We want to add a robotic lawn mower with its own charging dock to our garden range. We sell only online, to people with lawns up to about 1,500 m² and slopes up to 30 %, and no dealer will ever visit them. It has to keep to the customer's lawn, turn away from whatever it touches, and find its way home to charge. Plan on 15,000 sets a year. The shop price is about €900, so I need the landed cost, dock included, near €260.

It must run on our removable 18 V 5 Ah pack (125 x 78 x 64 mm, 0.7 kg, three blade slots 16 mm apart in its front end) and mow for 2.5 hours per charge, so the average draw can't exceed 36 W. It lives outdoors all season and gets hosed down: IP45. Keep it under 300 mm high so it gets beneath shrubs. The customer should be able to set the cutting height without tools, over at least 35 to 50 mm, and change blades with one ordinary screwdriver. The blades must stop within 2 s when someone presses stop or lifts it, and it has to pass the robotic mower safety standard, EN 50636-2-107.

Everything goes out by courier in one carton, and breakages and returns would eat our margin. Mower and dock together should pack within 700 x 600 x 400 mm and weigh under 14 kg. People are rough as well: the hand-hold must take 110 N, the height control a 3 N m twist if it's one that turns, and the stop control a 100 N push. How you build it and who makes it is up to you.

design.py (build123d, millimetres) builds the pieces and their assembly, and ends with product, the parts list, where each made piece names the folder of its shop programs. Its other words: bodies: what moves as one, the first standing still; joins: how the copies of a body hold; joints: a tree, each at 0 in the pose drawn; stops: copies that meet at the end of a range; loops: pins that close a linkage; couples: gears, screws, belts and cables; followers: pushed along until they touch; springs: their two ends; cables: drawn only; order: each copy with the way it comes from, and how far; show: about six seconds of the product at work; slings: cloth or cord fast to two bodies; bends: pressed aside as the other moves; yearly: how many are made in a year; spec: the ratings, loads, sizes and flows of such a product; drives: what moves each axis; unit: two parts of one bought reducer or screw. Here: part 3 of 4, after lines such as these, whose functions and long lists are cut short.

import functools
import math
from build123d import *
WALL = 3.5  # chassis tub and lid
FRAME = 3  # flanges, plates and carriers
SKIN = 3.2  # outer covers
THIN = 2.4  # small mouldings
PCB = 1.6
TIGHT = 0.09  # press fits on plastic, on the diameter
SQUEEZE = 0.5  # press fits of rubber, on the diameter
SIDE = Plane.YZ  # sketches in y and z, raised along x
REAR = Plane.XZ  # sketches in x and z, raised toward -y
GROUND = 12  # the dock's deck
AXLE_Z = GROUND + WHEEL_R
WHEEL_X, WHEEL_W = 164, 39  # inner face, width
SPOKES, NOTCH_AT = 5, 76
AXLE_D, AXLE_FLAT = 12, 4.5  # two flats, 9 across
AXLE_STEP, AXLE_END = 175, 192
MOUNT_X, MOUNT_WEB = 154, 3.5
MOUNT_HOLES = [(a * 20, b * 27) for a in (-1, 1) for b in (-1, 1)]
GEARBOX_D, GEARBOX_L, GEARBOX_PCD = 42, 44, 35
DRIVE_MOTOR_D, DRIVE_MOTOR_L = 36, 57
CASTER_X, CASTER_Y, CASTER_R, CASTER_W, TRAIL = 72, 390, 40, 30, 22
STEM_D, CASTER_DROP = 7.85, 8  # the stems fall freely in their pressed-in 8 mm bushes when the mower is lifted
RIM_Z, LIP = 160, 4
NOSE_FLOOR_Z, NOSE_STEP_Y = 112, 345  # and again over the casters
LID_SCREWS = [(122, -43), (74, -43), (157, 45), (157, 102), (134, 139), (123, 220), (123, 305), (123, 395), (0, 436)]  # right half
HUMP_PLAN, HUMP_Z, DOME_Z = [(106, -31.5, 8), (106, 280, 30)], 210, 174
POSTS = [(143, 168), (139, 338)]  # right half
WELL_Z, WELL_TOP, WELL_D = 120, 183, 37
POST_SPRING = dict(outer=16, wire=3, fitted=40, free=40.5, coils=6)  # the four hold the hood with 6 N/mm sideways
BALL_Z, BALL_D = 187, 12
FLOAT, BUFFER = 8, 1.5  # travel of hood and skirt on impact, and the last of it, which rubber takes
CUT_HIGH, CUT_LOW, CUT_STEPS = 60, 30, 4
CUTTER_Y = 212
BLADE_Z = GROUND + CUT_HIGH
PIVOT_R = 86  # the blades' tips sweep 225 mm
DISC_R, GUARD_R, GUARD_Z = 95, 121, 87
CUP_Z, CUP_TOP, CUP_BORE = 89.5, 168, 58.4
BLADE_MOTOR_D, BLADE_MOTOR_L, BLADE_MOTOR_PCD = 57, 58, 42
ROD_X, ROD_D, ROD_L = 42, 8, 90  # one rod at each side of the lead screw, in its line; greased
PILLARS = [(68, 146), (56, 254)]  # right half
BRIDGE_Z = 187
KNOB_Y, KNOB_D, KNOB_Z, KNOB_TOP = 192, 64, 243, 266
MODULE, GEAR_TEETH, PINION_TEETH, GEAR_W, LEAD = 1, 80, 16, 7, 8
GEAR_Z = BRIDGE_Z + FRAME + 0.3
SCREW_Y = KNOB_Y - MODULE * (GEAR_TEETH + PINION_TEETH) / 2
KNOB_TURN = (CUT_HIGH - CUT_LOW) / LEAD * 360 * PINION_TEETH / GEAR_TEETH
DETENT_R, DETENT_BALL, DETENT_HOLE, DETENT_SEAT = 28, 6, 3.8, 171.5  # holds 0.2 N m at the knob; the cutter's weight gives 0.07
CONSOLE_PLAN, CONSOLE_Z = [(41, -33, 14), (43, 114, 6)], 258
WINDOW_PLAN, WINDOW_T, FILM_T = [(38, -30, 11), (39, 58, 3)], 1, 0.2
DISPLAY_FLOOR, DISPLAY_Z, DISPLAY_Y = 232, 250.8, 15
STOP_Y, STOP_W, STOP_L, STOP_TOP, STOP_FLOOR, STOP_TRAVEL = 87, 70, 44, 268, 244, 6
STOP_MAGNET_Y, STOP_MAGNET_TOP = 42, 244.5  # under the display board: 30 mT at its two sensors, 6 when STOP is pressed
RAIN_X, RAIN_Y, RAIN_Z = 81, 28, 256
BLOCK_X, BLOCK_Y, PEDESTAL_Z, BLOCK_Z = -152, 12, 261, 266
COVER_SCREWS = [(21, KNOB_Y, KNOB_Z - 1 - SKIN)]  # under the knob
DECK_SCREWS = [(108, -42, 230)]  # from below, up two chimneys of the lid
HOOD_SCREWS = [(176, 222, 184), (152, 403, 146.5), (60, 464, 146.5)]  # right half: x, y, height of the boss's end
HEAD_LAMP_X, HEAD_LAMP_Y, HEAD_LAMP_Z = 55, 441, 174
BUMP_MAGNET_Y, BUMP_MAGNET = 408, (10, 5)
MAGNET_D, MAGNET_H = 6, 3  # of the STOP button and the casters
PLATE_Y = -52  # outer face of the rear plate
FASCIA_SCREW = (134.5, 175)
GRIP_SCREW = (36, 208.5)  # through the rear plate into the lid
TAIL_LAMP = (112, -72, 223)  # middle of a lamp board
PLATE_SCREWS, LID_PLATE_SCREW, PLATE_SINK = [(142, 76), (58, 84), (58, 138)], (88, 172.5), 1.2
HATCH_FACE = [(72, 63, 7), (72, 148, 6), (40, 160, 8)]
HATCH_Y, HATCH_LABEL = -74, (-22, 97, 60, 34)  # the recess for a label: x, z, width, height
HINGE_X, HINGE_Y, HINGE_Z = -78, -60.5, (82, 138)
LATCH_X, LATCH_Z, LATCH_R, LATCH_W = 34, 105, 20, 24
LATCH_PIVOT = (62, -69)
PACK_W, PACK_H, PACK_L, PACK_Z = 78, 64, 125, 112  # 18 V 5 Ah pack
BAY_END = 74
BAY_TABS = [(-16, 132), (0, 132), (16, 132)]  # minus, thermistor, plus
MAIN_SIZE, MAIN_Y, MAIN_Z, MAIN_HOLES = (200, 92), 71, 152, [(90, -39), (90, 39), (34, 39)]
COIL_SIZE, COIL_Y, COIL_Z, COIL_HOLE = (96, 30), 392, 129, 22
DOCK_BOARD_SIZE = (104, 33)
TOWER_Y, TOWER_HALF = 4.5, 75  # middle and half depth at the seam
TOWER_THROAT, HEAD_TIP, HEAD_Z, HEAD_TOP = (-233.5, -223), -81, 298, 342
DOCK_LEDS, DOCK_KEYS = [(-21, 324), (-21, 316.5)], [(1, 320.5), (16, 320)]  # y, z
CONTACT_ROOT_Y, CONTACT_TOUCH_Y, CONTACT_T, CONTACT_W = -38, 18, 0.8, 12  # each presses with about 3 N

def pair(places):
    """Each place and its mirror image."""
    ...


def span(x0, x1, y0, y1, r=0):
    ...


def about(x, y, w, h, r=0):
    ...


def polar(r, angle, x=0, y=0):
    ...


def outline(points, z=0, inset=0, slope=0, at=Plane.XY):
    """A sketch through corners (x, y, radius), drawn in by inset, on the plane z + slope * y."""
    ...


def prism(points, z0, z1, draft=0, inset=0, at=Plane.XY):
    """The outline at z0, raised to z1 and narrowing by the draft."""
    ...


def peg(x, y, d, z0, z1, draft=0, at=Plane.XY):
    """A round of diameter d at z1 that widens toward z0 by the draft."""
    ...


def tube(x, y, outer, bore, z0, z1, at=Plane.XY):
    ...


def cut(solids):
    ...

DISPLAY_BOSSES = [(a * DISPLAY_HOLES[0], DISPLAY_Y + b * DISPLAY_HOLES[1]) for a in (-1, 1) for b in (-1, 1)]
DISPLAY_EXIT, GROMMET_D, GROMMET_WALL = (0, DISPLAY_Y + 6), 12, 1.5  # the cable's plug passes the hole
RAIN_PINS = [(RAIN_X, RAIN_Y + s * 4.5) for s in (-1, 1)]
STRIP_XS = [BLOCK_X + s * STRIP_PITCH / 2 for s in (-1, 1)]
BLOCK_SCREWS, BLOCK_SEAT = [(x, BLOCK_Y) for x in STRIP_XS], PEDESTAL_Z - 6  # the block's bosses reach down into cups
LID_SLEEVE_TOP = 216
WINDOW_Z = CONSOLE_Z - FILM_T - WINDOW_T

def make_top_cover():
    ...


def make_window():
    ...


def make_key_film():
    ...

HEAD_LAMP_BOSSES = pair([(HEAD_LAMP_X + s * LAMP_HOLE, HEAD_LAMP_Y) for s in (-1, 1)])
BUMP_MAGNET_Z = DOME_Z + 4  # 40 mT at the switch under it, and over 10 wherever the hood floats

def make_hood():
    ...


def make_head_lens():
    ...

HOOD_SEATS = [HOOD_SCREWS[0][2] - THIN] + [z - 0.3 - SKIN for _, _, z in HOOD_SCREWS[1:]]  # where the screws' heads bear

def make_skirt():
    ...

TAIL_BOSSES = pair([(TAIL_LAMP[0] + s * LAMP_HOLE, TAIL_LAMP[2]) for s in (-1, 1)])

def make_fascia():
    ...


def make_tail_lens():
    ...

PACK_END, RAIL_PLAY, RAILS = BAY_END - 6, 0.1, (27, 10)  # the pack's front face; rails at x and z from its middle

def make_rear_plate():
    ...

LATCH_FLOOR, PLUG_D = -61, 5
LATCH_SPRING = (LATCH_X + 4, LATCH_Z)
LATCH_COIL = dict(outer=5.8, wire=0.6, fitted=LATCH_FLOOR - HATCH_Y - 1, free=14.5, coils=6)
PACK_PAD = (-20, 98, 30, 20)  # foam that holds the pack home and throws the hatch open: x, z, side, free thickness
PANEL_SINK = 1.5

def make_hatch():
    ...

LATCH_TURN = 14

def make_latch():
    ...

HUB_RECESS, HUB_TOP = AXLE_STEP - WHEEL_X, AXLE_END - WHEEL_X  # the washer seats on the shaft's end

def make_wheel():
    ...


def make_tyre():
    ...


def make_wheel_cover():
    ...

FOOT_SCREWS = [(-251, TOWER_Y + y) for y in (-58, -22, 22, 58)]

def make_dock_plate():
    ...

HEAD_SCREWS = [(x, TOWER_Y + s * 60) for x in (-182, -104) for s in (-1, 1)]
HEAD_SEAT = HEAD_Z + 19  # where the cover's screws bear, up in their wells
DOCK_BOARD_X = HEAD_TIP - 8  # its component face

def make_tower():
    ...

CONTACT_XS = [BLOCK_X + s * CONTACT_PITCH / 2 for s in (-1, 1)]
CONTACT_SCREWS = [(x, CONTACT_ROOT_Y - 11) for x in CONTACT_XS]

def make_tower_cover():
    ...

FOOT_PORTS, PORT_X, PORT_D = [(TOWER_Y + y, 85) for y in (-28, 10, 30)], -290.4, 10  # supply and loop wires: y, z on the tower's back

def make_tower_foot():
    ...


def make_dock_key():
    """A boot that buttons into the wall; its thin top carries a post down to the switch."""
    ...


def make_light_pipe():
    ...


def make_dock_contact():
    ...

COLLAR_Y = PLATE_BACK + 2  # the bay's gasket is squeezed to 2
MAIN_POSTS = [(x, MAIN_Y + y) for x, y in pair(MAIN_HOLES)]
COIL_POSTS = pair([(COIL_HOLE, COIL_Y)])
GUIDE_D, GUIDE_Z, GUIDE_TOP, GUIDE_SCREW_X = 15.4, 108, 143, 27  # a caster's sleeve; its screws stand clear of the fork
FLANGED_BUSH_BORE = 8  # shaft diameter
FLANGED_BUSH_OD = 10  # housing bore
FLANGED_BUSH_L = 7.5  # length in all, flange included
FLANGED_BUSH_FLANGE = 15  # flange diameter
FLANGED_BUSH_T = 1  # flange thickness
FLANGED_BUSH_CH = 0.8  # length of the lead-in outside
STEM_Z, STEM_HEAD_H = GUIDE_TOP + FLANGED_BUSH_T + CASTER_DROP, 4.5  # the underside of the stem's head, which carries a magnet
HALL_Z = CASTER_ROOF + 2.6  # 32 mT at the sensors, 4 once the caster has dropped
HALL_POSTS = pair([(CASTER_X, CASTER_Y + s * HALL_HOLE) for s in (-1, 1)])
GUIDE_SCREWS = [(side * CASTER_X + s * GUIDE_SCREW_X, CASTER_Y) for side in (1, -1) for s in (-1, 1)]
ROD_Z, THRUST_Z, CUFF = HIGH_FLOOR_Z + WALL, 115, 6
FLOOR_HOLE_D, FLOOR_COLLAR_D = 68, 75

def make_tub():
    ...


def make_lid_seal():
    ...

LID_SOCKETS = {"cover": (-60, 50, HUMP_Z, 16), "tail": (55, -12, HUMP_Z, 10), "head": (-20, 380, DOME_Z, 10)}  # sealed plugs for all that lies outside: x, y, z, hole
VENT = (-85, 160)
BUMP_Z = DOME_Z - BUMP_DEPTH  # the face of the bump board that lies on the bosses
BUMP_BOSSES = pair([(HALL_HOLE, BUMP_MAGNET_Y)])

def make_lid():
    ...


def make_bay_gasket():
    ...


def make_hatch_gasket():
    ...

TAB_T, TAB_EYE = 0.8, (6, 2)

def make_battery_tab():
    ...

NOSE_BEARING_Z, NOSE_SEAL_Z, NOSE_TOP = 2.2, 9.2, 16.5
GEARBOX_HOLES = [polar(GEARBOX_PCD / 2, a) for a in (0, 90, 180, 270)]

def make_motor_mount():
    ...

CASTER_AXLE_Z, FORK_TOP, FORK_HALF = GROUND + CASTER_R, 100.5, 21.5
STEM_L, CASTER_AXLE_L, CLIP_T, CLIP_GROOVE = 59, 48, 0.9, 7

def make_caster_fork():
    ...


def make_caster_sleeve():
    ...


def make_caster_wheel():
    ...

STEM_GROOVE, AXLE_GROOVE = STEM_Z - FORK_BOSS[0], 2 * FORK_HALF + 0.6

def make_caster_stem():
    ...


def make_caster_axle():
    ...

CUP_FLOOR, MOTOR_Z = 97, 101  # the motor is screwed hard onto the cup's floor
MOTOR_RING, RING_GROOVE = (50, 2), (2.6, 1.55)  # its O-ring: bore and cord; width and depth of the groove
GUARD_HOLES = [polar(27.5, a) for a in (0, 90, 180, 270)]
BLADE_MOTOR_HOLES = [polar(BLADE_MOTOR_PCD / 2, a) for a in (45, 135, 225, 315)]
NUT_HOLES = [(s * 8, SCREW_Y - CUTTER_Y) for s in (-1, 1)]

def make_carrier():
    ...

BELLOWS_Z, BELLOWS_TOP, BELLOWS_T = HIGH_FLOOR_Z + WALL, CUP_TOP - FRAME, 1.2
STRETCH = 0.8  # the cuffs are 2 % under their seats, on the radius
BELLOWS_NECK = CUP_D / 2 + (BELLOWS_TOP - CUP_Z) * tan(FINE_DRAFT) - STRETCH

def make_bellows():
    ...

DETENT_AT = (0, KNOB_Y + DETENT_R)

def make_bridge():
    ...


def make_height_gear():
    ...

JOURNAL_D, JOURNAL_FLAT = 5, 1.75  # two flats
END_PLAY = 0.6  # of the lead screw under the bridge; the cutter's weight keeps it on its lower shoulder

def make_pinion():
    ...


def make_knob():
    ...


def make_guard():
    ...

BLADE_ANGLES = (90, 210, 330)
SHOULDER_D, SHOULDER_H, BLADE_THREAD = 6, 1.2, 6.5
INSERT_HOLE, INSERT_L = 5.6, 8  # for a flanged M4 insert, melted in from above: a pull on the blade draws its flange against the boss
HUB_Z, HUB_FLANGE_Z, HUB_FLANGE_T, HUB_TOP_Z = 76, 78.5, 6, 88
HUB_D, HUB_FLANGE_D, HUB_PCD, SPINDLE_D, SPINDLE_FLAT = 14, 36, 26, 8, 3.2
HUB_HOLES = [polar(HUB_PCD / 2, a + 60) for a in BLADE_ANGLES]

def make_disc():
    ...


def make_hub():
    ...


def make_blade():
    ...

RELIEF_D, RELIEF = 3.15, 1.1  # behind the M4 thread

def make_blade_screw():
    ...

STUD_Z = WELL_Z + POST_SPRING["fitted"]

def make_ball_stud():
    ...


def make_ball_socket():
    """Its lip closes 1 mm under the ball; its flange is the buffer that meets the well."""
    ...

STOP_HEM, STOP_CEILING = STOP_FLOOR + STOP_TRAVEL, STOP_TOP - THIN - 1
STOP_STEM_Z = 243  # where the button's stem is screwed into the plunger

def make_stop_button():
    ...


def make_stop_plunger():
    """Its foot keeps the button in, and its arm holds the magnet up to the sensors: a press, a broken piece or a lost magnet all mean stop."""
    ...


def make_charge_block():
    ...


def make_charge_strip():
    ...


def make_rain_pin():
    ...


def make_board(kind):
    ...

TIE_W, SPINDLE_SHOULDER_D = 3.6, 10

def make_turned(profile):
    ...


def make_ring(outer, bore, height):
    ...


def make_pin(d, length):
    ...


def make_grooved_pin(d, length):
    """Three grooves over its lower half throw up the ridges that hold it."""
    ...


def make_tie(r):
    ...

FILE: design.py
def make_screw(d, length, head, high, point=0):
    """A pan head screw with a cross recess; a tapping screw has a point."""
    with BuildPart() as screw:
        tip = [(0.1 * d, -length), (d / 2, 0.8 * d - length)] if point else [(0.39 * d, -length), (d / 2, 0.12 * d - length)]
        revolve(outline([(0, -length), *tip, (d / 2, 0), (head / 2, 0), (head / 2, high * 0.52), (head * 0.32, high), (0, high)], at=Plane.XZ), Axis.Z)
        cut([prism(about(0, 0, *size), high * 0.45, high + 1) for size in ((d, d * 0.22), (d * 0.22, d))])
    return screw.part


def make_o_ring(bore, cord):
    with BuildPart() as ring:
        Torus((bore + cord) / 2, cord / 2)
    return ring.part


def make_ball(d):
    with BuildPart() as ball:
        Sphere(d / 2)
    return ball.part


def make_clip():
    with BuildPart() as clip:
        add(tube(0, 0, 14, CLIP_GROOVE, 0, CLIP_T))
        cut(prism([(0, -2.9), (8, -2.9), (8, 2.9), (0, 2.9)], -1, 2))
    return clip.part


def make_shaft_seal():
    return make_turned([(10.6, 0), (11, 0.7), (11, 6.3), (10.6, 7), (9.7, 7), (9.6, 2), (8, 2), (8.2, 6.4), (7.5, 6.6), (6, 5), (7.4, 2), (7.5, 0)])


def make_gearmotor_case():
    end = -GEARBOX_L - DRIVE_MOTOR_L
    with BuildPart() as case:
        revolve(outline([(0, end), (DRIVE_MOTOR_D / 2, end, 2), (DRIVE_MOTOR_D / 2, -GEARBOX_L), (GEARBOX_D / 2, -GEARBOX_L, 1), (GEARBOX_D / 2, 0), (11.95, 0), (11.95, 2), (8.5, 2), (8.5, 1.5),
                         (AXLE_D / 2 + 0.03, 1.5), (AXLE_D / 2 + 0.03, -22), (0, -22)], at=Plane.XZ), Axis.Z)
        cut([peg(x, y, 3, -8, 1) for x, y in GEARBOX_HOLES])
    return case.part


def make_gearmotor_shaft():
    step, end = AXLE_STEP - MOUNT_X, AXLE_END - MOUNT_X
    with BuildPart() as shaft:
        revolve(outline([(0, -21.9), (AXLE_D / 2, -21.9), (AXLE_D / 2, end - 0.6), (AXLE_D / 2 - 0.6, end), (2.5, end), (2.5, end - 14), (0, end - 14)], at=Plane.XZ), Axis.Z)
        cut([prism(span(s * AXLE_FLAT, s * 9, -9, 9), step, end + 1) for s in (1, -1)])
    return shaft.part


def make_blade_motor_case():
    r, top = BLADE_MOTOR_D / 2, MOTOR_Z + BLADE_MOTOR_L
    with BuildPart() as case:
        revolve(outline([(SPINDLE_SHOULDER_D / 2 + 0.03, MOTOR_Z - 2), (11, MOTOR_Z - 2), (11, MOTOR_Z), (r, MOTOR_Z, 1), (r, top - 3, 2), (12, top - 3), (12, top), (0, top), (0, top - 10), (SPINDLE_SHOULDER_D / 2 + 0.03, top - 10)], at=Plane.XZ), Axis.Z)
        cut([peg(x, y, 4, MOTOR_Z - 1, MOTOR_Z + 9) for x, y in BLADE_MOTOR_HOLES])
    return case.part


def make_blade_motor_shaft():
    with BuildPart() as shaft:
        add([peg(0, 0, SPINDLE_D, HUB_Z + 0.4, HUB_TOP_Z), peg(0, 0, SPINDLE_SHOULDER_D, HUB_TOP_Z, MOTOR_Z + BLADE_MOTOR_L - 10.1)])
        cut([prism(span(SPINDLE_FLAT, 9, -9, 9), HUB_Z, HUB_TOP_Z), peg(0, 0, 4, HUB_Z, HUB_Z + 12)])
    return shaft.part


def make_lead_screw():
    r, top = JOURNAL_D / 2, GEAR_Z + GEAR_W
    with BuildPart() as screw:
        revolve(outline([(0, THRUST_Z - 7), (r, THRUST_Z - 7), (r, THRUST_Z), (4, THRUST_Z), (4, BRIDGE_Z - END_PLAY), (r, BRIDGE_Z - END_PLAY), (r, top), (0, top)], at=Plane.XZ), Axis.Z)
        cut([prism(span(s * JOURNAL_FLAT, s * 9, -9, 9), GEAR_Z, top + 1) for s in (1, -1)])
    return screw.part


def make_lead_nut():
    with BuildPart() as nut:
        revolve(outline([(4.03, -11.5), (5.1, -11.5), (5.1, 0), (11, 0), (11, 3.5), (4.03, 3.5)], at=Plane.XZ), Axis.Z)
        cut([peg(x, 0, 3.4, -1, 4) for x, _ in NUT_HOLES])
    return nut.part


PACK_Y = PACK_END - PACK_L  # its rear face


def make_battery():
    with BuildPart() as pack:
        extrude(outline(about(0, PACK_Z, PACK_W, PACK_H, 6), -PACK_Y, at=REAR), PACK_L, dir=(0, 1, 0))
        slots = [about(x, z, TAB_T + 0.3, 8.4) for x, z in BAY_TABS]
        cut([prism(slot, 14.5 - PACK_END, -BAY_END, at=REAR) for slot in slots] + [prism(slot, 2.5 - PACK_END, -PACK_END - 1, -25, at=REAR) for slot in slots]  # flared mouths
            + [prism(about(0, PACK_Z + 14, 44, 14, 4), -PACK_Y + 1, -PACK_Y - 12, at=REAR)])  # finger recess
    return pack.part


DISPLAY_CABLE = 5


def make_grommet():
    """Its bore as the cable stretches it; it is moulded 15 % smaller."""
    r, bore = GROMMET_D / 2, DISPLAY_CABLE / 2
    return make_turned([(bore, -3), (r, -3), (r + 0.9, -GROMMET_WALL), (r + 0.3, -GROMMET_WALL), (r + 0.3, 0), (r + 1.5, 0), (r + 1, 1.5), (bore, 1.5)])


SOCKET_TAIL, SOCKET_RISE, PLUG_TOP = 10, 7, 14  # under and over the lid's face
ELBOW = (24, 26)  # the head of the cover's plug, whose leads leave forward


def make_lid_socket(d):
    r, bore = d / 2, d / 2 - 1.5
    barb = [(r - 0.4, -7), (r + 0.4, -WALL - 0.4), (r + 0.4, -WALL), (r - 0.05, -WALL), (r - 0.05, 0)]
    with BuildPart() as socket:
        revolve(outline([(0, -SOCKET_TAIL), (r - 0.4, -SOCKET_TAIL), *barb, (r + 2.5, 0), (r + 2.5, 2), (r + 0.5, 2), (r + 0.5, SOCKET_RISE), (bore + 0.4, SOCKET_RISE), (bore, SOCKET_RISE - 0.5),
                         (bore, 2.2), (bore + 0.45, 2.2), (bore + 0.45, 0.6), (bore, 0.6), (bore, -1), (0, -1)], at=Plane.XZ), Axis.Z)
        cut(prism(span(0, bore + 1.1, -0.8, 0.8), 3, SOCKET_RISE + 1))  # keyway
    return socket.part


def make_lid_plug(d, elbow=False):
    nose = d / 2 - 1.55
    with BuildPart() as plug:
        revolve(outline([(0, -0.9), (nose - 0.5, -0.9), (nose, 0), (nose, 0.7), (nose + 0.4, 1.7), (nose + 0.4, 2.2), (nose, 2.2), (nose, SOCKET_RISE), (d / 2 + 0.5, SOCKET_RISE), (d / 2 + 0.5, PLUG_TOP, 1), (0, PLUG_TOP)], at=Plane.XZ), Axis.Z)
        add(prism(span(0, nose + 1, -0.7, 0.7), 3.2, SOCKET_RISE))
        if elbow:
            add(prism(about(0, 0, *ELBOW, 2), SOCKET_RISE, PLUG_TOP + 1))
    return plug.part


def make_flanged_bush_bush():
    with BuildPart() as bush:
        with Locations((0, 0, FLANGED_BUSH_T - FLANGED_BUSH_L)):
            Cylinder(FLANGED_BUSH_OD / 2, FLANGED_BUSH_L, align=(Align.CENTER, Align.CENTER, Align.MIN))
        chamfer(bush.edges().filter_by(GeomType.CIRCLE).sort_by(Axis.Z)[0], FLANGED_BUSH_CH, FLANGED_BUSH_CH * math.tan(math.radians(30)), reference=bush.faces().filter_by(GeomType.CYLINDER)[0])
        Cylinder(FLANGED_BUSH_FLANGE / 2, FLANGED_BUSH_T, align=(Align.CENTER, Align.CENTER, Align.MIN))
        Cylinder(FLANGED_BUSH_BORE / 2, 3 * FLANGED_BUSH_L, mode=Mode.SUBTRACT)
        rims = bush.edges().filter_by(GeomType.CIRCLE)
        chamfer(rims.group_by(Axis.Z)[-1].sort_by(SortBy.RADIUS)[0], 0.3 * FLANGED_BUSH_T)
        fillet(rims.group_by(Axis.Z)[-1].sort_by(SortBy.RADIUS)[-1], 0.2 * FLANGED_BUSH_T)
    return bush.part


def make_insert():
    r = (INSERT_HOLE + TIGHT) / 2
    return make_turned([(2, 0), (r - 0.2, 0), (r, 1), (r, INSERT_L), (4, INSERT_L), (4, INSERT_L + 0.8), (2, INSERT_L + 0.8)])


def make_magnet(d, high):
    return make_turned([(0, 0), (d / 2, 0), (d / 2, high), (0, high)])


def make_pack_pad():
    with BuildPart() as pad:
        extrude(outline(about(0, 0, PACK_PAD[2], PACK_PAD[2])), PACK_PAD[3])
    return pad.part


def make_plug():
    r = (PLUG_D + SQUEEZE) / 2
    return make_turned([(0, -1.2), (4, -1.2, 0.6), (4, 0), (r, 0), (r, 2.6), (r + 0.2, 2.6), (r - 0.6, 4), (0, 4)])


PORT_BARB = [(4.6, -7), (5.4, -4.4), (5.4, -4), (4.95, -4), (4.95, 0)]


def make_supply_socket():
    return make_turned([(0, -14), (4.4, -14), *PORT_BARB, (7, 0), (7, 2.5), (2.8, 2.5), (2.8, -8), (1, -8), (1, 0), (0, 0)])


def make_loop_terminal():
    return make_turned([(0, -12), (1.5, -12), (1.5, -7), *PORT_BARB, (6.5, 0), (6.5, 3), (4.5, 3), (4.5, 5), (6, 5), (6, 12, 1.5), (0, 12)])


# ---------------------------------------------------------------- springs: outer diameter, wire, fitted and free length, coils
STOP_SPRING = dict(outer=21, wire=1.2, fitted=STOP_CEILING - STOP_FLOOR, free=27, coils=3)
DETENT_Z = GEAR_Z - math.sqrt(DETENT_BALL ** 2 - DETENT_HOLE ** 2) / 2
DETENT_SPRING = dict(outer=5.6, wire=0.8, fitted=14.2, free=16.5, coils=8)


def make_spring(size):
    return make_ring(size["outer"], size["outer"] - 2 * size["wire"], size["fitted"])


# ---------------------------------------------------------------- places
def under(x, y, z):
    return Pos(x, y, z) * Rot(180, 0, 0)


def behind(x, y, z):
    return Pos(x, y, z) * Rot(90, 0, 0)


def ahead(x, y, z):
    return Pos(x, y, z) * Rot(-90, 0, 0)


def outward(side, x, y=0, z=AXLE_Z):
    """z out to the right (1) or left (-1), y up."""
    return Pos(side * x, y, z) * Rot(0, 0, 90 - 90 * side) * SIDE.location


SIDES = (1, -1)
WHEEL_TURN = Rot(0, 0, NOTCH_AT)
CUTTER = Pos(0, CUTTER_Y)
PINION = Pos(0, SCREW_Y) * Rot(0, 0, 180 / PINION_TEETH)
BLADES = [CUTTER * Rot(0, 0, a) * Pos(PIVOT_R, 0, BLADE_Z) for a in BLADE_ANGLES]
CASTERS = [Pos(s * CASTER_X, CASTER_Y) for s in SIDES]
HALL_BOARDS = [Pos(s * CASTER_X, CASTER_Y, HALL_Z) * Rot(0, 0, s * 90) for s in SIDES]  # their plugs face inward

CASTER_HUB = Pos(0, -TRAIL, CASTER_AXLE_Z) * SIDE.location
DOCK_BOARD = Pos(DOCK_BOARD_X - PCB, TOWER_Y, HEAD_Z + THIN + DOCK_BOARD_SIZE[1] / 2) * SIDE.location

if __name__ == "__main__":
    screw, long_screw = make_screw(3.9, 13, 7.4, 3.2, 1), make_screw(3.9, 16, 7.4, 3.2, 1)
    short_screw, small_screw = make_screw(2.9, 8, 5.5, 2.4, 1), make_screw(2.9, 9.5, 5.5, 2.4, 1)
    m3x8, m4x8, m4x10, m4x12, m5x12 = make_screw(3, 8, 5.6, 2.4), *(make_screw(4, n, 8, 3.1) for n in (8, 10, 12)), make_screw(5, 12, 9.5, 3.7)
    washer4, washer5, clip, magnet = make_ring(12, 4.3, 1), make_ring(15, 5.3, 1), make_clip(), make_magnet(MAGNET_D, MAGNET_H)
    lamp_socket, lamp_plug = make_lid_socket(LID_SOCKETS["tail"][3]), make_lid_plug(LID_SOCKETS["tail"][3])
    wheel, tyre, wheel_cover, mount = make_wheel(), make_tyre(), make_wheel_cover(), make_motor_mount()
    gearmotor, output, shaft_seal, mount_ring = make_gearmotor_case(), make_gearmotor_shaft(), make_shaft_seal(), make_o_ring(45, 2)
    outer_6901, inner_6901, sleeve, bush = make_ring(24, 16.4, 6), make_ring(15.8, 12, 6), make_caster_sleeve(), make_flanged_bush_bush()
    fork, caster_wheel, stem, caster_axle = make_caster_fork(), make_caster_wheel(), make_caster_stem(), make_caster_axle()
    blade, blade_screw, insert, rod, hinge_pin = make_blade(), make_blade_screw(), make_insert(), make_pin(ROD_D, ROD_L), make_grooved_pin(3, 10)
    post_spring, stud, socket = make_spring(POST_SPRING), make_ball_stud(), make_ball_socket()
    strip, contact, rain_pin, tab, key, pipe = make_charge_strip(), make_dock_contact(), make_rain_pin(), make_battery_tab(), make_dock_key(), make_light_pipe()
    lamp_board, hall_board, terminal = make_board("lamp"), make_board("hall"), make_loop_terminal()
    assembly = Compound(children=[
        Location() * make_dock_plate(),  # Dock plate-1
        Location() * make_tower_foot(),  # Tower foot-1
        Location() * make_tower(),  # Tower-1
        Location() * make_tower_cover(),  # Tower cover-1
        DOCK_BOARD * make_board("dock"),  # Dock board-1
        *[outward(1, HEAD_TIP + 0.05, y, z) * key for y, z in DOCK_KEYS],  # Dock key
        outward(1, HEAD_TIP + 0.05, *DOCK_LEDS[0]) * pipe,  # Red light pipe-1
        outward(1, HEAD_TIP + 0.1, *DOCK_LEDS[1]) * pipe,  # Green light pipe-1
        *[Pos(x, 0) * contact for x in CONTACT_XS],  # Dock contact
        outward(-1, -PORT_X, *FOOT_PORTS[0]) * make_supply_socket(),  # Supply socket-1
        *[outward(-1, -PORT_X, y, z) * terminal for y, z in FOOT_PORTS[1:]],  # Loop terminal
        *[under(x, y, GROUND - FRAME) * screw for x, y in FOOT_SCREWS],  # Foot screw
        *[under(x, y, HEAD_SEAT) * screw for x, y in HEAD_SCREWS],  # Head screw
        *[under(x, y, HEAD_Z - CONTACT_T) * small_screw for x, y in CONTACT_SCREWS],  # Contact screw
        Location() * make_tub(),  # Chassis tub-1
        Pos(0, 0, RIM_Z) * make_lid_seal(),  # Lid seal-1
        Location() * make_lid(),  # Chassis lid-1
        *[under(x, y, RIM_Z - FRAME) * long_screw for x, y in pair(LID_SCREWS)],  # Lid screw
        Pos(*LID_SOCKETS["cover"][:3]) * make_lid_socket(LID_SOCKETS["cover"][3]),  # Cover socket-1
        Pos(*LID_SOCKETS["cover"][:3]) * make_lid_plug(LID_SOCKETS["cover"][3], elbow=True),  # Cover plug-1
        *[Pos(*LID_SOCKETS[end][:3]) * lamp_socket for end in ("tail", "head")],  # Lamp socket
        *[Pos(*LID_SOCKETS[end][:3]) * lamp_plug for end in ("tail", "head")],  # Lamp plug
        Pos(*DISPLAY_EXIT, DISPLAY_FLOOR) * make_grommet(),  # Display grommet-1
        Pos(*VENT, HUMP_Z) * make_turned([(0, 0), (6, 0), (6, 0.4), (0, 0.4)]),  # Vent membrane-1
        Pos(0, MAIN_Y, MAIN_Z) * make_board("main"),  # Main board-1
        *[Pos(x, y, MAIN_Z + PCB) * small_screw for x, y in MAIN_POSTS],  # Main board screw
        Pos(0, COIL_Y, COIL_Z) * make_board("boundary"),  # Boundary board-1
        *[Pos(x, y, COIL_Z + PCB) * small_screw for x, y in COIL_POSTS],  # Boundary board screw
        *[place * hall_board for place in HALL_BOARDS],  # Hall board
        *[Pos(x, y, HALL_Z + PCB) * short_screw for x, y in HALL_POSTS],  # Hall board screw
        Pos(0, BUMP_MAGNET_Y, BUMP_Z - PCB) * make_board("bump"),  # Bump board-1
        *[under(x, y, BUMP_Z - PCB) * short_screw for x, y in BUMP_BOSSES],  # Bump board screw
        *[outward(s, MOUNT_X) * mount for s in SIDES],  # Motor mount
        *[outward(s, MOUNT_X) * gearmotor for s in SIDES],  # Gearmotor
        *[outward(s, MOUNT_X) * WHEEL_TURN * output for s in SIDES],  # Gearmotor shaft
        *[outward(s, MOUNT_X + NOSE_BEARING_Z) * outer_6901 for s in SIDES],  # Wheel bearing outer
        *[outward(s, MOUNT_X + NOSE_BEARING_Z) * inner_6901 for s in SIDES],  # Wheel bearing inner
        *[outward(s, MOUNT_X + NOSE_SEAL_Z + 7) * Rot(180, 0, 0) * shaft_seal for s in SIDES],  # Shaft seal
        *[outward(s, MOUNT_X - 0.8) * mount_ring for s in SIDES],  # Mount O-ring
        *[outward(s, MOUNT_X + MOUNT_WEB) * Pos(hole) * m3x8 for s in SIDES for hole in GEARBOX_HOLES],  # Gearbox screw
        *[outward(s, MOUNT_X + MOUNT_WEB) * Pos(hole) * screw for s in SIDES for hole in MOUNT_HOLES],  # Mount screw
        *[outward(s, WHEEL_X) * WHEEL_TURN * wheel for s in SIDES],  # Wheel
        *[outward(s, WHEEL_X) * WHEEL_TURN * tyre for s in SIDES],  # Tyre
        *[outward(s, WHEEL_X) * WHEEL_TURN * wheel_cover for s in SIDES],  # Wheel cover
        *[outward(s, WHEEL_X + HUB_TOP) * washer5 for s in SIDES],  # Wheel washer
        *[outward(s, WHEEL_X + HUB_TOP + 1) * m5x12 for s in SIDES],  # Wheel screw
        *[place * fork for place in CASTERS],  # Caster fork
        *[place * under(0, 0, STEM_Z) * stem for place in CASTERS],  # Caster stem
        *[place * under(0, 0, STEM_Z - STEM_GROOVE) * Rot(0, 0, -90) * clip for place in CASTERS],  # Stem clip
        *[place * Pos(0, 0, STEM_Z + STEM_HEAD_H - MAGNET_H) * magnet for place in CASTERS],  # Lift magnet
        *[place * sleeve for place in CASTERS],  # Caster sleeve
        *[place * end * bush for end in (under(0, 0, GUIDE_Z), Pos(0, 0, GUIDE_TOP)) for place in CASTERS],  # Caster bush
        *[under(x, y, NOSE_FLOOR_Z - FRAME) * screw for x, y in GUIDE_SCREWS],  # Sleeve screw
        *[place * CASTER_HUB * caster_wheel for place in CASTERS],  # Caster wheel
        *[place * CASTER_HUB * Pos(0, 0, -FORK_HALF - 0.15) * caster_axle for place in CASTERS],  # Caster axle
        *[place * CASTER_HUB * Pos(0, 0, AXLE_GROOVE - FORK_HALF - 0.15) * Rot(0, 0, 90) * clip for place in CASTERS],  # Axle clip
        *[Pos(s * ROD_X, SCREW_Y, ROD_Z) * rod for s in SIDES],  # Guide rod
        CUTTER * make_carrier(),  # Motor carrier-1
        CUTTER * make_bellows(),  # Bellows-1
        CUTTER * Pos(0, 0, BELLOWS_Z + 1.2) * make_tie(FLOOR_COLLAR_D / 2 - STRETCH + BELLOWS_T - 0.2),  # Floor tie-1
        CUTTER * Pos(0, 0, BELLOWS_TOP - TIE_W) * make_tie(BELLOWS_NECK + BELLOWS_T - 0.2),  # Neck tie-1
        CUTTER * Pos(0, 0, MOTOR_Z - RING_GROOVE[1] / 2) * make_o_ring(*MOTOR_RING),  # Motor O-ring-1
        CUTTER * make_blade_motor_case(),  # Blade motor-1
        CUTTER * make_blade_motor_shaft(),  # Blade motor shaft-1
        CUTTER * make_guard(),  # Blade guard-1
        *[CUTTER * under(x, y, GUARD_Z) * small_screw for x, y in GUARD_HOLES],  # Guard screw
        *[CUTTER * under(x, y, CUP_FLOOR) * washer4 for x, y in BLADE_MOTOR_HOLES],  # Blade motor washer
        *[CUTTER * under(x, y, CUP_FLOOR - 1) * m4x12 for x, y in BLADE_MOTOR_HOLES],  # Blade motor screw
        CUTTER * make_hub(),  # Disc hub-1
        CUTTER * under(0, 0, HUB_Z) * washer4,  # Spindle washer-1
        CUTTER * under(0, 0, HUB_Z - 1) * m4x10,  # Spindle screw-1
        CUTTER * make_disc(),  # Cutting disc-1
        *[CUTTER * under(x, y, HUB_FLANGE_Z - FRAME) * m4x8 for x, y in HUB_HOLES],  # Disc screw
        *[place * Pos(0, 0, SHOULDER_H) * insert for place in BLADES],  # Blade insert
        *[place * blade for place in BLADES],  # Blade
        *[place * blade_screw for place in BLADES],  # Blade screw
        PINION * make_lead_screw(),  # Lead screw-1
        Pos(0, SCREW_Y, CUP_TOP) * make_lead_nut(),  # Lead nut-1
        *[CUTTER * Pos(x, y, CUP_TOP + 3.5) * small_screw for x, y in NUT_HOLES],  # Nut screw
        Location() * make_bridge(),  # Height bridge-1
        *[Pos(x, y, BRIDGE_Z + FRAME) * screw for x, y in pair(PILLARS)],  # Bridge screw
        Pos(*DETENT_AT, DETENT_SEAT) * make_spring(DETENT_SPRING),  # Detent spring-1
        Pos(*DETENT_AT, DETENT_Z) * make_ball(DETENT_BALL),  # Detent ball-1
        PINION * make_pinion(),  # Pinion-1
        Pos(0, KNOB_Y) * make_height_gear(),  # Height gear-1
        Pos(0, KNOB_Y, LID_SLEEVE_TOP - 1.3) * make_o_ring(13.5, 2),  # Knob O-ring-1
        Pos(0, KNOB_Y) * make_knob(),  # Height knob-1
        Location() * make_rear_plate(),  # Rear plate-1
        behind(0, COLLAR_Y + 1, 0) * make_bay_gasket(),  # Bay gasket-1
        behind(0, PLATE_Y, 0) * make_hatch_gasket(),  # Hatch gasket-1
        *[behind(x, PLATE_Y + PLATE_SINK, z) * screw for x, z in pair([*PLATE_SCREWS, LID_PLATE_SCREW])],  # Plate screw
        *[outward(1, x - TAB_T / 2, BAY_END, z) * tab for x, z in BAY_TABS],  # Battery contact
        Location() * make_battery(),  # Battery-1
        Location() * make_hatch(),  # Battery hatch-1
        ahead(PACK_PAD[0], HATCH_Y + PANEL_SINK + THIN, PACK_PAD[1]) * make_pack_pad(),  # Battery pad-1
        *[place * hinge_pin for place in (Pos(HINGE_X, HINGE_Y, HINGE_Z[0] - 5), under(HINGE_X, HINGE_Y, HINGE_Z[1] + 5))],  # Hinge pin
        Location() * make_latch(),  # Hatch latch-1
        Pos(*LATCH_PIVOT, LATCH_Z - 16) * make_grooved_pin(3, 32),  # Latch pin-1
        Pos(*LATCH_PIVOT, HATCH_FACE[0][1] + 0.5) * make_plug(),  # Hatch plug-1
        behind(LATCH_SPRING[0], LATCH_FLOOR, LATCH_Z) * make_spring(LATCH_COIL),  # Latch spring-1
        Location() * make_fascia(),  # Rear fascia-1
        Location() * make_tail_lens(),  # Tail lens-1
        *[behind(s * TAIL_LAMP[0], TAIL_LAMP[1] + PCB, TAIL_LAMP[2]) * lamp_board for s in SIDES],  # Tail lamp board
        *[ahead(x, TAIL_LAMP[1] + PCB, z) * short_screw for x, z in TAIL_BOSSES],  # Tail lamp screw
        *[behind(x, PLATE_Y - SKIN, z) * screw for x, z in pair([FASCIA_SCREW])],  # Fascia screw
        *[behind(x, PLATE_Y - SKIN, z) * long_screw for x, z in pair([GRIP_SCREW])],  # Grip screw
        *[Pos(x, y, WELL_Z) * post_spring for x, y in pair(POSTS)],  # Post spring
        *[Pos(x, y) * stud for x, y in pair(POSTS)],  # Ball stud
        *[Pos(x, y) * socket for x, y in pair(POSTS)],  # Ball socket
        Location() * make_hood(),  # Hood-1
        Location() * make_skirt(),  # Skirt-1
        Location() * make_head_lens(),  # Head lens-1
        *[under(x, y, HOOD_SEATS[k // 2]) * screw for k, (x, y, _) in enumerate(pair(HOOD_SCREWS))],  # Hood screw
        *[Pos(s * HEAD_LAMP_X, HEAD_LAMP_Y, HEAD_LAMP_Z) * lamp_board for s in SIDES],  # Head lamp board
        *[under(x, y, HEAD_LAMP_Z) * short_screw for x, y in HEAD_LAMP_BOSSES],  # Head lamp screw
        Pos(0, BUMP_MAGNET_Y, BUMP_MAGNET_Z) * make_magnet(*BUMP_MAGNET),  # Bump magnet-1
        Location() * make_top_cover(),  # Top cover-1
        *[Pos(x, y, z + SKIN) * screw for x, y, z in pair(COVER_SCREWS)],  # Cover screw
        *[under(x, y, z - FRAME) * screw for x, y, z in pair(DECK_SCREWS)],  # Deck screw
        Pos(0, DISPLAY_Y, DISPLAY_Z) * make_board("display"),  # Display board-1
        *[Pos(x, y, DISPLAY_Z + PCB) * short_screw for x, y in DISPLAY_BOSSES],  # Display screw
        Pos(0, 0, WINDOW_Z) * make_window(),  # Display window-1
        Pos(0, 0, CONSOLE_Z - FILM_T) * make_key_film(),  # Key film-1
        Pos(0, STOP_Y) * make_stop_button(),  # Stop button-1
        Pos(0, STOP_Y, STOP_FLOOR) * make_spring(STOP_SPRING),  # Stop spring-1
        Pos(0, STOP_Y) * make_stop_plunger(),  # Stop plunger-1
        under(0, STOP_Y, STOP_STEM_Z - FRAME) * screw,  # Stop screw-1
        Pos(0, STOP_MAGNET_Y, STOP_MAGNET_TOP - MAGNET_H) * magnet,  # Stop magnet-1
        *[Pos(x, y, RAIN_Z - 1.2) * rain_pin for x, y in RAIN_PINS],  # Rain pin
        Pos(BLOCK_X, BLOCK_Y) * make_charge_block(),  # Charge block-1
        *[Pos(x, BLOCK_Y) * strip for x in STRIP_XS],  # Charge strip
        *[under(x, y, BLOCK_SEAT - THIN) * small_screw for x, y in BLOCK_SCREWS],  # Block screw
    ])


# ---------------------------------------------------------------- the product
def copies(name, *numbers):
    """Copies by their numbers; one number n means the first n."""
    return [f"{name}-{k}" for k in (range(1, numbers[0] + 1) if len(numbers) == 1 else numbers)]


def made(name, material, finish, folder=None, **more):
    return {name: {"folder": folder or name.lower().replace(" ", "_"), "material": material, "finish": finish, **more}}


def bought(what, *names, **more):
    return {name: {"bought": what, **more} for name in names}


def tapped(d, pitch, places, z0, z1, male=False):
    return [{"male": male, "d": d, "pitch": pitch, "from": [x, y, z0], "to": [x, y, z1]} for x, y in places]


def put(names, way, travel):
    return {"put": [names] if isinstance(names, str) else names, "from": way, "travel": travel}


UP, DOWN, AHEAD, BACK, RIGHT, LEFT = [0, 0, 1], [0, 0, -1], [0, 1, 0], [0, -1, 0], [1, 0, 0], [-1, 0, 0]
BLACK, GREY, RED = "#262626 plastic", "#8c9198 plastic", "#d8261e plastic"
HANDS = [(1, "right", RIGHT), (2, "left", LEFT)]
GEARMOTOR = "brushless planetary gear motor 42 mm, 18 V 20 W, 120:1, 30 rpm, 3 N m, with Hall sensors"
BLADE_MOTOR = "brushless motor 57 mm, 18 V 60 W, 2800 rpm, 0.2 N m, with Hall sensors and shaft seal"
LEAD_SET = "lead screw Tr8 x 8 with flange nut and turned ends"
PATCH = "with a locking patch"  # the blade screws get a drop of thread locker
RUBBER = dict(material="rubber", finish="black rubber")
FOUR = range(1, 5)

PIECES = {
    **made("Dock plate", "PP", BLACK), **made("Tower foot", "ASA", BLACK), **made("Tower", "ASA", BLACK), **made("Tower cover", "ASA", BLACK),
    **made("Dock key", "silicone", "#9a9da0 rubber"), **made("Red light pipe", "PC", "#e0502c plastic", "light_pipe"), **made("Green light pipe", "PC", "#6fc06a plastic", "light_pipe"),
    **made("Dock contact", "phosphor bronze", "nickel", flexible=True), **made("Dock board", "FR4", "green"),
    **made("Chassis tub", "PC-ABS", BLACK), **made("Chassis lid", "PC-ABS", BLACK), **made("Lid seal", "foam", "black foam"),
    **made("Main board", "FR4", "green"), **made("Boundary board", "FR4", "green"), **made("Hall board", "FR4", "green"), **made("Bump board", "FR4", "green"), **made("Display board", "FR4", "green"),
    **made("Tail lamp board", "FR4", "green", "lamp_board"), **made("Head lamp board", "FR4", "green", "lamp_board"),
    **made("Motor mount", "PA6-GF30", BLACK), **made("Wheel", "PP-GF30", "#303030 plastic"), **made("Tyre", "TPE", "black rubber"), **made("Wheel cover", "ASA", "#7f838a plastic"),
    **made("Caster fork", "PA6-GF30", BLACK), **made("Caster wheel", "PA6", BLACK), **made("Caster stem", "stainless steel 304", "stainless steel"), **made("Caster axle", "stainless steel 304", "stainless steel"),
    **made("Caster sleeve", "PA6-GF30", BLACK), **made("Motor carrier", "PA6-GF30", BLACK), **made("Bellows", "rubber EPDM", "black rubber"), **made("Blade guard", "PP", BLACK), **made("Cutting disc", "PA6-GF30", BLACK),
    **made("Disc hub", "aluminium 6061-T6", "aluminium", threads=tapped(4, 0.7, HUB_HOLES, HUB_FLANGE_Z, HUB_FLANGE_Z + HUB_FLANGE_T)), **made("Blade", "stainless steel 420", "stainless steel"),
    **made("Blade screw", "bolt steel 23MnB4", "zinc steel", threads=tapped(4, 0.7, [(0, 0)], SHOULDER_H + RELIEF, SHOULDER_H + BLADE_THREAD, True)),
    **made("Height bridge", "PA6-GF30", BLACK), **made("Height gear", "acetal (POM)", "#3a3a3a plastic"), **made("Pinion", "PA6", "white plastic"), **made("Height knob", "PP", "#6d7177 plastic"),
    **made("Detent spring", "stainless steel 304", "stainless steel"), **made("Latch spring", "stainless steel 304", "stainless steel"),
    **made("Post spring", "stainless steel 304", "stainless steel"), **made("Stop spring", "stainless steel 304", "stainless steel"),
    **made("Rear plate", "PC-ABS", "#343434 plastic"), **made("Bay gasket", "foam", "black foam"), **made("Hatch gasket", "foam", "black foam"), **made("Battery contact", "brass C260", "tin"),
    **made("Battery hatch", "ASA", "#343434 plastic"), **made("Hatch latch", "ASA", "#ea3024 plastic"), **made("Rear fascia", "ASA", GREY), **made("Tail lens", "PC", "#5a1018 plastic"),
    **made("Ball stud", "acetal (POM)", "white plastic"), **made("Ball socket", "TPE", "black rubber"), **made("Hood", "ASA", "#f4701e plastic"), **made("Skirt", "ASA", "#7c838b plastic"),
    **made("Head lens", "PC", "clear"), **made("Top cover", "ASA", GREY), **made("Display window", "PC", "clear"),
    **made("Key film", "PC", "#6e7074 translucent plastic", flexible=True),  # smoked: the digits show only when lit
    **made("Stop button", "ASA", RED), **made("Stop plunger", "acetal (POM)", "white plastic"),
    **made("Rain pin", "stainless steel 304", "stainless steel"), **made("Charge block", "PC", BLACK), **made("Charge strip", "brass C260", "nickel"),
    **bought("TAPPING 3.9x13", "Foot screw", "Head screw", "Mount screw", "Bridge screw", "Plate screw", "Fascia screw", "Hood screw", "Cover screw", "Deck screw", "Sleeve screw", "Stop screw"),
    **bought("TAPPING 3.9x16", "Lid screw", "Grip screw"),
    **bought("TAPPING 2.9x9.5", "Contact screw", "Main board screw", "Boundary board screw", "Nut screw", "Block screw", "Guard screw"),
    **bought("TAPPING 2.9x8", "Hall board screw", "Bump board screw", "Tail lamp screw", "Head lamp screw", "Display screw"),
    **bought(f"ISO7045 M3x8 {PATCH} and a sealing ring under its head", "Gearbox screw"), **bought(f"ISO7045 M4x8 {PATCH}", "Disc screw"),
    **bought(f"ISO7045 M4x10 {PATCH}", "Spindle screw"), **bought(f"ISO7045 M4x12 {PATCH}", "Blade motor screw"),
    **bought(f"ISO7045 M5x12 {PATCH}", "Wheel screw"), **bought("DIN6799 7", "Stem clip", "Axle clip", material="stainless steel", finish="stainless steel"), **bought("BALL 6", "Detent ball"),
    **bought("large or penny washer ISO7093 M4, 12 x 1, zinc steel", "Spindle washer", "Blade motor washer", material="steel", finish="zinc steel", grams=0.8),
    **bought("large or penny washer ISO7093 M5, 15 x 1, zinc steel", "Wheel washer", material="steel", finish="zinc steel", grams=1.2),
    **bought("BEARING 6901", "Wheel bearing outer", "Wheel bearing inner"),
    **bought("flanged plain bush 8 x 10 x 7.5, flange 15, plastic", "Caster bush", material="filled pa6 with solid lubricant", finish="dark grey plastic", grams=0.45),
    **bought("flanged heat-set insert M4 x 8, knurled, for a 5.6 mm hole", "Blade insert", material="brass", finish="brass", grams=1.2, threads=tapped(4, 0.7, [(0, 0)], 0, INSERT_L + 0.8)),
    **bought("self-adhesive foam pad 30 x 30 x 20, soft EPDM", "Battery pad", material="foam", finish="black foam", grams=2),
    **bought(f"ISO2338 {ROD_D}x{ROD_L}", "Guide rod"),
    **bought("grooved pin 3 x 10, ISO 8745", "Hinge pin", material="stainless steel", finish="stainless steel", grams=0.55),
    **bought("grooved pin 3 x 32, ISO 8745", "Latch pin", material="stainless steel", finish="stainless steel", grams=1.8),
    **bought("cable tie for boots, 3.6 x 280, with a low head, nylon", "Floor tie", "Neck tie", material="PA6", finish=BLACK, grams=1.4, flexible=True),
    **bought("blanking plug, EPDM, for a 5 mm hole", "Hatch plug", **RUBBER, grams=0.2),
    **bought("ORING 45x2", "Mount O-ring"), **bought("ORING 13.5x2", "Knob O-ring"), **bought("ORING 50x2", "Motor O-ring"),
    **bought("MAGNET 6x3", "Lift magnet", "Stop magnet"), **bought("MAGNET 10x5", "Bump magnet"),
    **bought("rotary shaft seal 12 x 22 x 7, type A, nbr", "Shaft seal", **RUBBER, grams=4.1),
    **bought("push-in cable seal, EPDM, for a 12 mm hole in a 1.5 mm wall and a 5 mm cable", "Display grommet", **RUBBER, grams=0.6),
    **bought("sealed panel socket with its gasket, IP67, 12-way, 5 A, keyed, snap-in for a 16 mm hole", "Cover socket", material="PA6", finish=BLACK, grams=6),
    **bought("sealed elbow plug, IP67, 12-way, 5 A, keyed, latching", "Cover plug", material="PA6", finish=BLACK, grams=9),
    **bought("sealed panel socket with its gasket, IP67, 2-way, 3 A, keyed, snap-in for a 10 mm hole", "Lamp socket", material="PA6", finish=BLACK, grams=2),
    **bought("sealed cable plug, IP67, 2-way, 3 A, keyed, latching", "Lamp plug", material="PA6", finish=BLACK, grams=1.5),
    **bought("self-adhesive vent membrane on a PET carrier, 12 mm", "Vent membrane", material="PET", finish="white plastic", grams=0.1),
    **bought("sealed DC panel socket 5.5 x 2.1, snap-in, 24 V 5 A", "Supply socket", material="PA6", finish=BLACK, grams=4),
    **bought("sprung wire terminal, snap-in, 5 A", "Loop terminal", material="PA6", finish=BLACK, grams=4),
    **bought(GEARMOTOR, "Gearmotor", material="steel", finish="zinc steel", grams=650, threads=tapped(3, 0.5, GEARBOX_HOLES, 0, -8)),
    **bought(GEARMOTOR, "Gearmotor shaft", material="steel", finish="steel", grams=50, threads=tapped(5, 0.8, [(0, 0)], AXLE_END - MOUNT_X, AXLE_END - MOUNT_X - 14)),
    **bought(BLADE_MOTOR, "Blade motor", material="steel", finish="zinc steel", grams=720, threads=tapped(4, 0.7, BLADE_MOTOR_HOLES, MOTOR_Z, MOTOR_Z + 9)),
    **bought(BLADE_MOTOR, "Blade motor shaft", material="steel", finish="steel", grams=22, threads=tapped(4, 0.7, [(0, 0)], HUB_Z + 0.4, HUB_Z + 12)),
    **bought(LEAD_SET, "Lead screw", material="stainless steel", finish="stainless steel", grams=27), **bought(LEAD_SET, "Lead nut", material="brass", finish="brass", grams=12),
    **bought("lithium-ion battery pack 18 V 5 Ah, 5S2P, with protection board and thermistor", "Battery", material="ABS", finish="#3a3d40 plastic", grams=700),
}

SOCKETS, PLUGS = (["Cover " + end + "-1", *copies("Lamp " + end, 2)] for end in ("socket", "plug"))
BODIES = {
    "dock": ["Dock plate-1"],
    "chassis": [*(f"{name}-1" for name in ("Chassis tub", "Lid seal", "Chassis lid", "Vent membrane", "Main board", "Boundary board", "Bump board", "Bellows", "Height bridge", "Detent spring", "Knob O-ring", "Rear plate",
                                           "Bay gasket", "Hatch gasket", "Rear fascia", "Tail lens", "Top cover", "Display board", "Display grommet", "Display window", "Key film", "Stop spring", "Charge block", "Floor tie")),
                *(c for name in ("Boundary board screw", "Hall board", "Bump board screw", "Motor mount", "Gearmotor", "Wheel bearing outer", "Shaft seal", "Mount O-ring", "Caster sleeve", "Guide rod", "Hinge pin",
                                 "Tail lamp board", "Rain pin", "Charge strip", "Block screw", "Fascia screw", "Grip screw", "Cover screw", "Deck screw") for c in copies(name, 2)),
                *(c for name in ("Hall board screw", "Caster bush", "Sleeve screw", "Bridge screw", "Tail lamp screw", "Post spring", "Display screw") for c in copies(name, 4)), *copies("Main board screw", len(MAIN_POSTS)),
                *copies("Gearbox screw", 8), *copies("Mount screw", 8), *copies("Plate screw", 8), *copies("Battery contact", 3), *SOCKETS, *PLUGS, *copies("Lid screw", len(pair(LID_SCREWS)))],
    **{f"{hand} wheel": [f"{name}-{k}" for name in ("Gearmotor shaft", "Wheel bearing inner", "Wheel", "Tyre", "Wheel cover", "Wheel washer", "Wheel screw")] for k, hand, _ in HANDS},
    **{f"{hand} fork": [f"{name}-{k}" for name in ("Caster fork", "Caster stem", "Stem clip", "Lift magnet", "Caster axle", "Axle clip")] for k, hand, _ in HANDS},
    **{f"{hand} caster": [f"Caster wheel-{k}"] for k, hand, _ in HANDS},
    "carrier": ["Motor carrier-1", "Blade motor-1", "Motor O-ring-1", "Neck tie-1", "Blade guard-1", "Lead nut-1", *copies("Nut screw", 2),
                *(c for name in ("Blade motor screw", "Blade motor washer", "Guard screw") for c in copies(name, 4))],
    "disc": ["Blade motor shaft-1", "Disc hub-1", "Spindle washer-1", "Spindle screw-1", "Cutting disc-1", *copies("Disc screw", 3), *copies("Blade insert", 3), *copies("Blade screw", 3)],
    **{f"blade {k}": [f"Blade-{k}"] for k in (1, 2, 3)},
    "knob": ["Height gear-1", "Height knob-1"], "lead screw": ["Lead screw-1", "Pinion-1"], "detent": ["Detent ball-1"],
    "shell": ["Hood-1", "Skirt-1", "Head lens-1", "Bump magnet-1", *copies("Ball socket", 4), *copies("Hood screw", 6), *copies("Head lamp board", 2), *copies("Head lamp screw", 4)],
    **{f"post {k}": [f"Ball stud-{k}"] for k in FOUR}, "battery": ["Battery-1"],
    "stop": ["Stop button-1", "Stop plunger-1", "Stop screw-1", "Stop magnet-1"],
    "hatch": ["Battery hatch-1", "Latch pin-1", "Hatch plug-1", "Latch spring-1", "Battery pad-1"], "latch": ["Hatch latch-1"],
}

JOINS = [
    ["Tower-1", "Tower foot-1", "snap"], ["Red light pipe-1", "Tower-1", "glue"], ["Green light pipe-1", "Tower-1", "glue"], ["Supply socket-1", "Tower foot-1", "snap"],
    ["Vent membrane-1", "Chassis lid-1", "glue"], ["Hatch gasket-1", "Rear plate-1", "glue"], ["Bay gasket-1", "Rear plate-1", "glue"], ["Tail lens-1", "Rear fascia-1", "glue"], ["Head lens-1", "Hood-1", "glue"],
    ["Display window-1", "Top cover-1", "glue"], ["Key film-1", "Display window-1", "glue"],
    ["Bump magnet-1", "Hood-1", "glue"], ["Stop magnet-1", "Stop plunger-1", "press"], ["Pinion-1", "Lead screw-1", "press"], ["Height knob-1", "Height gear-1", "snap"],
    ["Latch pin-1", "Battery hatch-1", "press"], ["Hatch plug-1", "Battery hatch-1", "press"], ["Latch spring-1", "Battery hatch-1", "press"], ["Battery pad-1", "Battery hatch-1", "glue"],
    ["Display grommet-1", "Top cover-1", "press"],
    ["Bellows-1", "Chassis tub-1", "press"], ["Floor tie-1", "Bellows-1", "clamp"],
    ["Neck tie-1", "Motor carrier-1", "clamp"],  # it grips the carrier through the bellows' upper cuff
    *([f"{a}-{k}", b if b[-1] == "1" else f"{b}-{k}", how] for k in (1, 2) for a, b, how in (
        ("Dock key", "Tower-1", "press"), ("Loop terminal", "Tower foot-1", "snap"), ("Wheel bearing outer", "Motor mount", "press"), ("Shaft seal", "Motor mount", "press"),
        ("Wheel bearing inner", "Gearmotor shaft", "press"), ("Tyre", "Wheel", "overmould"), ("Wheel cover", "Wheel", "snap"), ("Caster stem", "Caster fork", "press"), ("Guide rod", "Chassis tub-1", "press"),
        ("Hinge pin", "Rear plate-1", "press"), ("Rain pin", "Top cover-1", "glue"), ("Charge strip", "Charge block-1", "glue"), ("Lift magnet", "Caster stem", "glue"))),
    *([f"Caster bush-{k}", f"Caster sleeve-{2 - k % 2}", "press"] for k in FOUR),
    *([f"Ball socket-{k}", "Hood-1", "press"] for k in FOUR), *([f"Post spring-{k}", other, "press"] for k in FOUR for other in ("Chassis tub-1", f"Ball stud-{k}")),
    *([socket, other, "snap"] for socket, plug in zip(SOCKETS, PLUGS) for other in ("Chassis lid-1", plug)),
    *([f"Blade insert-{k}", "Cutting disc-1", "press"] for k in (1, 2, 3)),  # knurled, and melted in
    *([f"Battery contact-{k}", "Rear plate-1", "snap"] for k in (1, 2, 3)),  # pressed in: the plastic gives way to the barbs and closes behind them
]


def joint(name, kind, on, moves, at, axis, **more):
    return {"name": name, "type": kind, "on": on, "moves": moves, "at": list(at), "axis": axis, **more}


HATCH_OPEN, DRIVE_OUT, CASTERS_OFF, SHOW_RUN = 140, 640, 180, 320
POST_BEND_Z = (WELL_Z + STUD_Z) / 2
POST_SWAY = math.degrees(math.asin(FLOAT / (BALL_Z - POST_BEND_Z)))

JOINTS = [
    # the mower rolls and steers freely on its wheels
    joint("travel", "slide", "dock", "chassis", (0, 0, GROUND), AHEAD, range=[0, DRIVE_OUT], lifts_off=True, comes_out=True),
    *(joint(f"{hand} drive", "hinge", "chassis", f"{hand} wheel", (way[0] * WHEEL_X, 0, AXLE_Z), LEFT) for _, hand, way in HANDS),
    # a caster swivels; the mower's weight presses its lower bush onto the fork, and it drops when the ground goes from under it
    *(joint(f"{hand} swivel", "turn-slide", "chassis", f"{hand} fork", (way[0] * CASTER_X, CASTER_Y, GUIDE_Z), UP, range={"slide": [-CASTER_DROP, 0]}, after={"travel": CASTERS_OFF},
            holds_by=[f"Caster fork-{k}", f"Caster bush-{k}"]) for k, hand, way in HANDS),
    *(joint(f"{hand} caster", "hinge", f"{hand} fork", f"{hand} caster", (way[0] * CASTER_X, CASTER_Y - TRAIL, CASTER_AXLE_Z), LEFT) for _, hand, way in HANDS),
    joint("height knob", "hinge", "chassis", "knob", (0, KNOB_Y, GEAR_Z), UP, range=[-KNOB_TURN, 0], holds_by=["Detent ball-1", "Height gear-1"]),
    joint("lead screw", "hinge", "chassis", "lead screw", (0, SCREW_Y, GEAR_Z), UP),
    joint("cutting height", "slide", "chassis", "carrier", (0, SCREW_Y, CUP_TOP), UP, range=[CUT_LOW - CUT_HIGH, 0]),
    joint("detent", "slide", "chassis", "detent", (*DETENT_AT, DETENT_Z), UP, range=[-0.9, 0]),
    joint("cutter", "hinge", "carrier", "disc", (0, CUTTER_Y, MOTOR_Z), DOWN),
    *(joint(f"blade {k}", "hinge", "disc", f"blade {k}", (*polar(PIVOT_R, a, 0, CUTTER_Y), BLADE_Z), UP) for k, a in enumerate(BLADE_ANGLES, 1)),
    # the posts bend any way and each ends in a ball
    *(joint(f"post {k}", "hinge", "chassis", f"post {k}", (x, y, POST_BEND_Z), RIGHT, range=[-POST_SWAY, POST_SWAY], flexes=f"Post spring-{k}") for k, (x, y) in enumerate(pair(POSTS), 1)),
    joint("shell", "hinge", "post 1", "shell", (*POSTS[0], BALL_Z), RIGHT),
    joint("stop", "slide", "chassis", "stop", (0, STOP_Y, STOP_FLOOR), UP, range=[-STOP_TRAVEL, 0]),
    joint("hatch", "hinge", "chassis", "hatch", (HINGE_X, HINGE_Y, LATCH_Z), DOWN, range=[0, HATCH_OPEN], after={"latch": LATCH_TURN}),
    joint("latch", "hinge", "hatch", "latch", (*LATCH_PIVOT, LATCH_Z), DOWN, range=[0, LATCH_TURN]),
    joint("battery", "slide", "chassis", "battery", (0, BAY_END, PACK_Z), BACK, range=[0, PACK_L + 10], comes_out=True, after={"latch": LATCH_TURN, "hatch": HATCH_OPEN}),
]


def spring(copy, a, start, b, end):
    return {"copy": copy, "from": [a, list(start)], "to": [b, list(end)]}


SPRINGS = [
    spring("Stop spring-1", "chassis", (0, STOP_Y, STOP_FLOOR), "stop", (0, STOP_Y, STOP_CEILING)),
    spring("Latch spring-1", "hatch", (LATCH_SPRING[0], LATCH_FLOOR, LATCH_Z), "latch", (LATCH_SPRING[0], LATCH_FLOOR - LATCH_COIL["fitted"], LATCH_Z)),
    spring("Detent spring-1", "chassis", (*DETENT_AT, DETENT_SEAT), "detent", (*DETENT_AT, DETENT_SEAT + DETENT_SPRING["fitted"])),
]


def drive_unit(k, hand, way):
    inward, screws = [-v for v in way], range(4 * k - 3, 4 * k + 1)
    return [{"group": f"{hand} drive unit", "steps": [
        {"put": [f"Motor mount-{k}"]}, put([f"Wheel bearing outer-{k}", f"Wheel bearing inner-{k}"], inward, 15), put(f"Mount O-ring-{k}", inward, 6),
        # an anvil bears on the inner ring while the shaft is pressed in; the seal follows over a sleeve
        put([f"Gearmotor-{k}", f"Gearmotor shaft-{k}"], inward, 45), put(copies("Gearbox screw", *screws), way, 30), put(f"Shaft seal-{k}", way, 35)]},
        put(f"@{hand} drive unit", way, 110), put(copies("Mount screw", *screws), way, 30)]


def caster_unit(k, hand, way):
    return [{"group": f"{hand} stem", "steps": [{"put": [f"Caster stem-{k}"]}, put(f"Lift magnet-{k}", UP, 8)]},
            {"group": f"{hand} caster unit", "steps": [
                {"put": [f"Caster sleeve-{k}"]}, put(f"Caster bush-{k}", DOWN, 10), put(f"Caster bush-{k + 2}", UP, 10), put(f"@{hand} stem", UP, 60), put(f"Caster fork-{k}", DOWN, 20),
                {"put": [f"Stem clip-{k}"], "path": [[0, -13, 0], [0, -13, -60]]}, put(f"Caster wheel-{k}", DOWN, 60), put(f"Caster axle-{k}", LEFT, 55), put(f"Axle clip-{k}", DOWN, 20)]},
            put(f"@{hand} caster unit", DOWN, 70), put(copies("Sleeve screw", 2 * k - 1, 2 * k), DOWN, 30)]


def wheel_unit(k, hand, way):
    return [{"group": f"{hand} tyred wheel", "steps": [{"put": [f"Wheel-{k}"]}, {"put": [f"Tyre-{k}"], "in_place": "poured"}]},  # injected over the wheel
            put(f"@{hand} tyred wheel", way, 60), put(f"Wheel washer-{k}", way, 25), put(f"Wheel screw-{k}", way, 30), put(f"Wheel cover-{k}", way, 20)]


ORDER = [
    {"put": ["Dock plate-1"]},
    put("Tower foot-1", UP, 50), put(copies("Foot screw", 4), DOWN, 25),
    {"group": "mower", "steps": [
        {"put": ["Chassis tub-1"]}, put(copies("Guide rod", 2), UP, 95), put("Bellows-1", UP, 70), {"put": ["Floor tie-1"], "in_place": "tied"},
        {"group": "cutter unit", "steps": [{"put": ["Motor carrier-1"]}, put("Motor O-ring-1", UP, 90), put(["Blade motor-1", "Blade motor shaft-1"], UP, 115),
                                           put(copies("Blade motor washer", 4), DOWN, 25), put(copies("Blade motor screw", 4), DOWN, 35),
                                           put(["Lead screw-1", "Lead nut-1"], UP, 85), put(copies("Nut screw", 2), UP, 45)]},
        put("@cutter unit", UP, 130), {"put": ["Neck tie-1"], "in_place": "tied"},
        put("Height bridge-1", UP, 35), put(copies("Bridge screw", 4), UP, 25), put("Detent spring-1", UP, 30), put("Detent ball-1", UP, 15), put("Pinion-1", UP, 12), put("Height gear-1", UP, 15),
        *(step for hand in HANDS for step in drive_unit(*hand)),
        {"group": "battery bay", "steps": [{"put": ["Rear plate-1"]}, put(copies("Battery contact", 3), BACK, 150), put("Bay gasket-1", AHEAD, 135), put("Hatch gasket-1", BACK, 15)]},
        put("@battery bay", BACK, 140), put(copies("Plate screw", 6), BACK, 25),
        put(["Main board-1", "Boundary board-1", *copies("Hall board", 2)], UP, 110),
        put(copies("Main board screw", len(MAIN_POSTS)) + copies("Boundary board screw", 2) + copies("Hall board screw", 4), UP, 110), put("Lid seal-1", UP, 100),
        # the lid's leads are long enough to be plugged into the main board while it is held a hand's height above the tub
        {"group": "lid", "steps": [{"put": ["Chassis lid-1"]}, put("Bump board-1", DOWN, 50), put(copies("Bump board screw", 2), DOWN, 50), put([*SOCKETS, "Vent membrane-1"], UP, 40)]},
        put("@lid", UP, 100), put(copies("Lid screw", len(pair(LID_SCREWS))), DOWN, 110), put(copies("Plate screw", 7, 8), BACK, 25), put("Knob O-ring-1", UP, 50),
        *(step for hand in HANDS for step in caster_unit(*hand)),
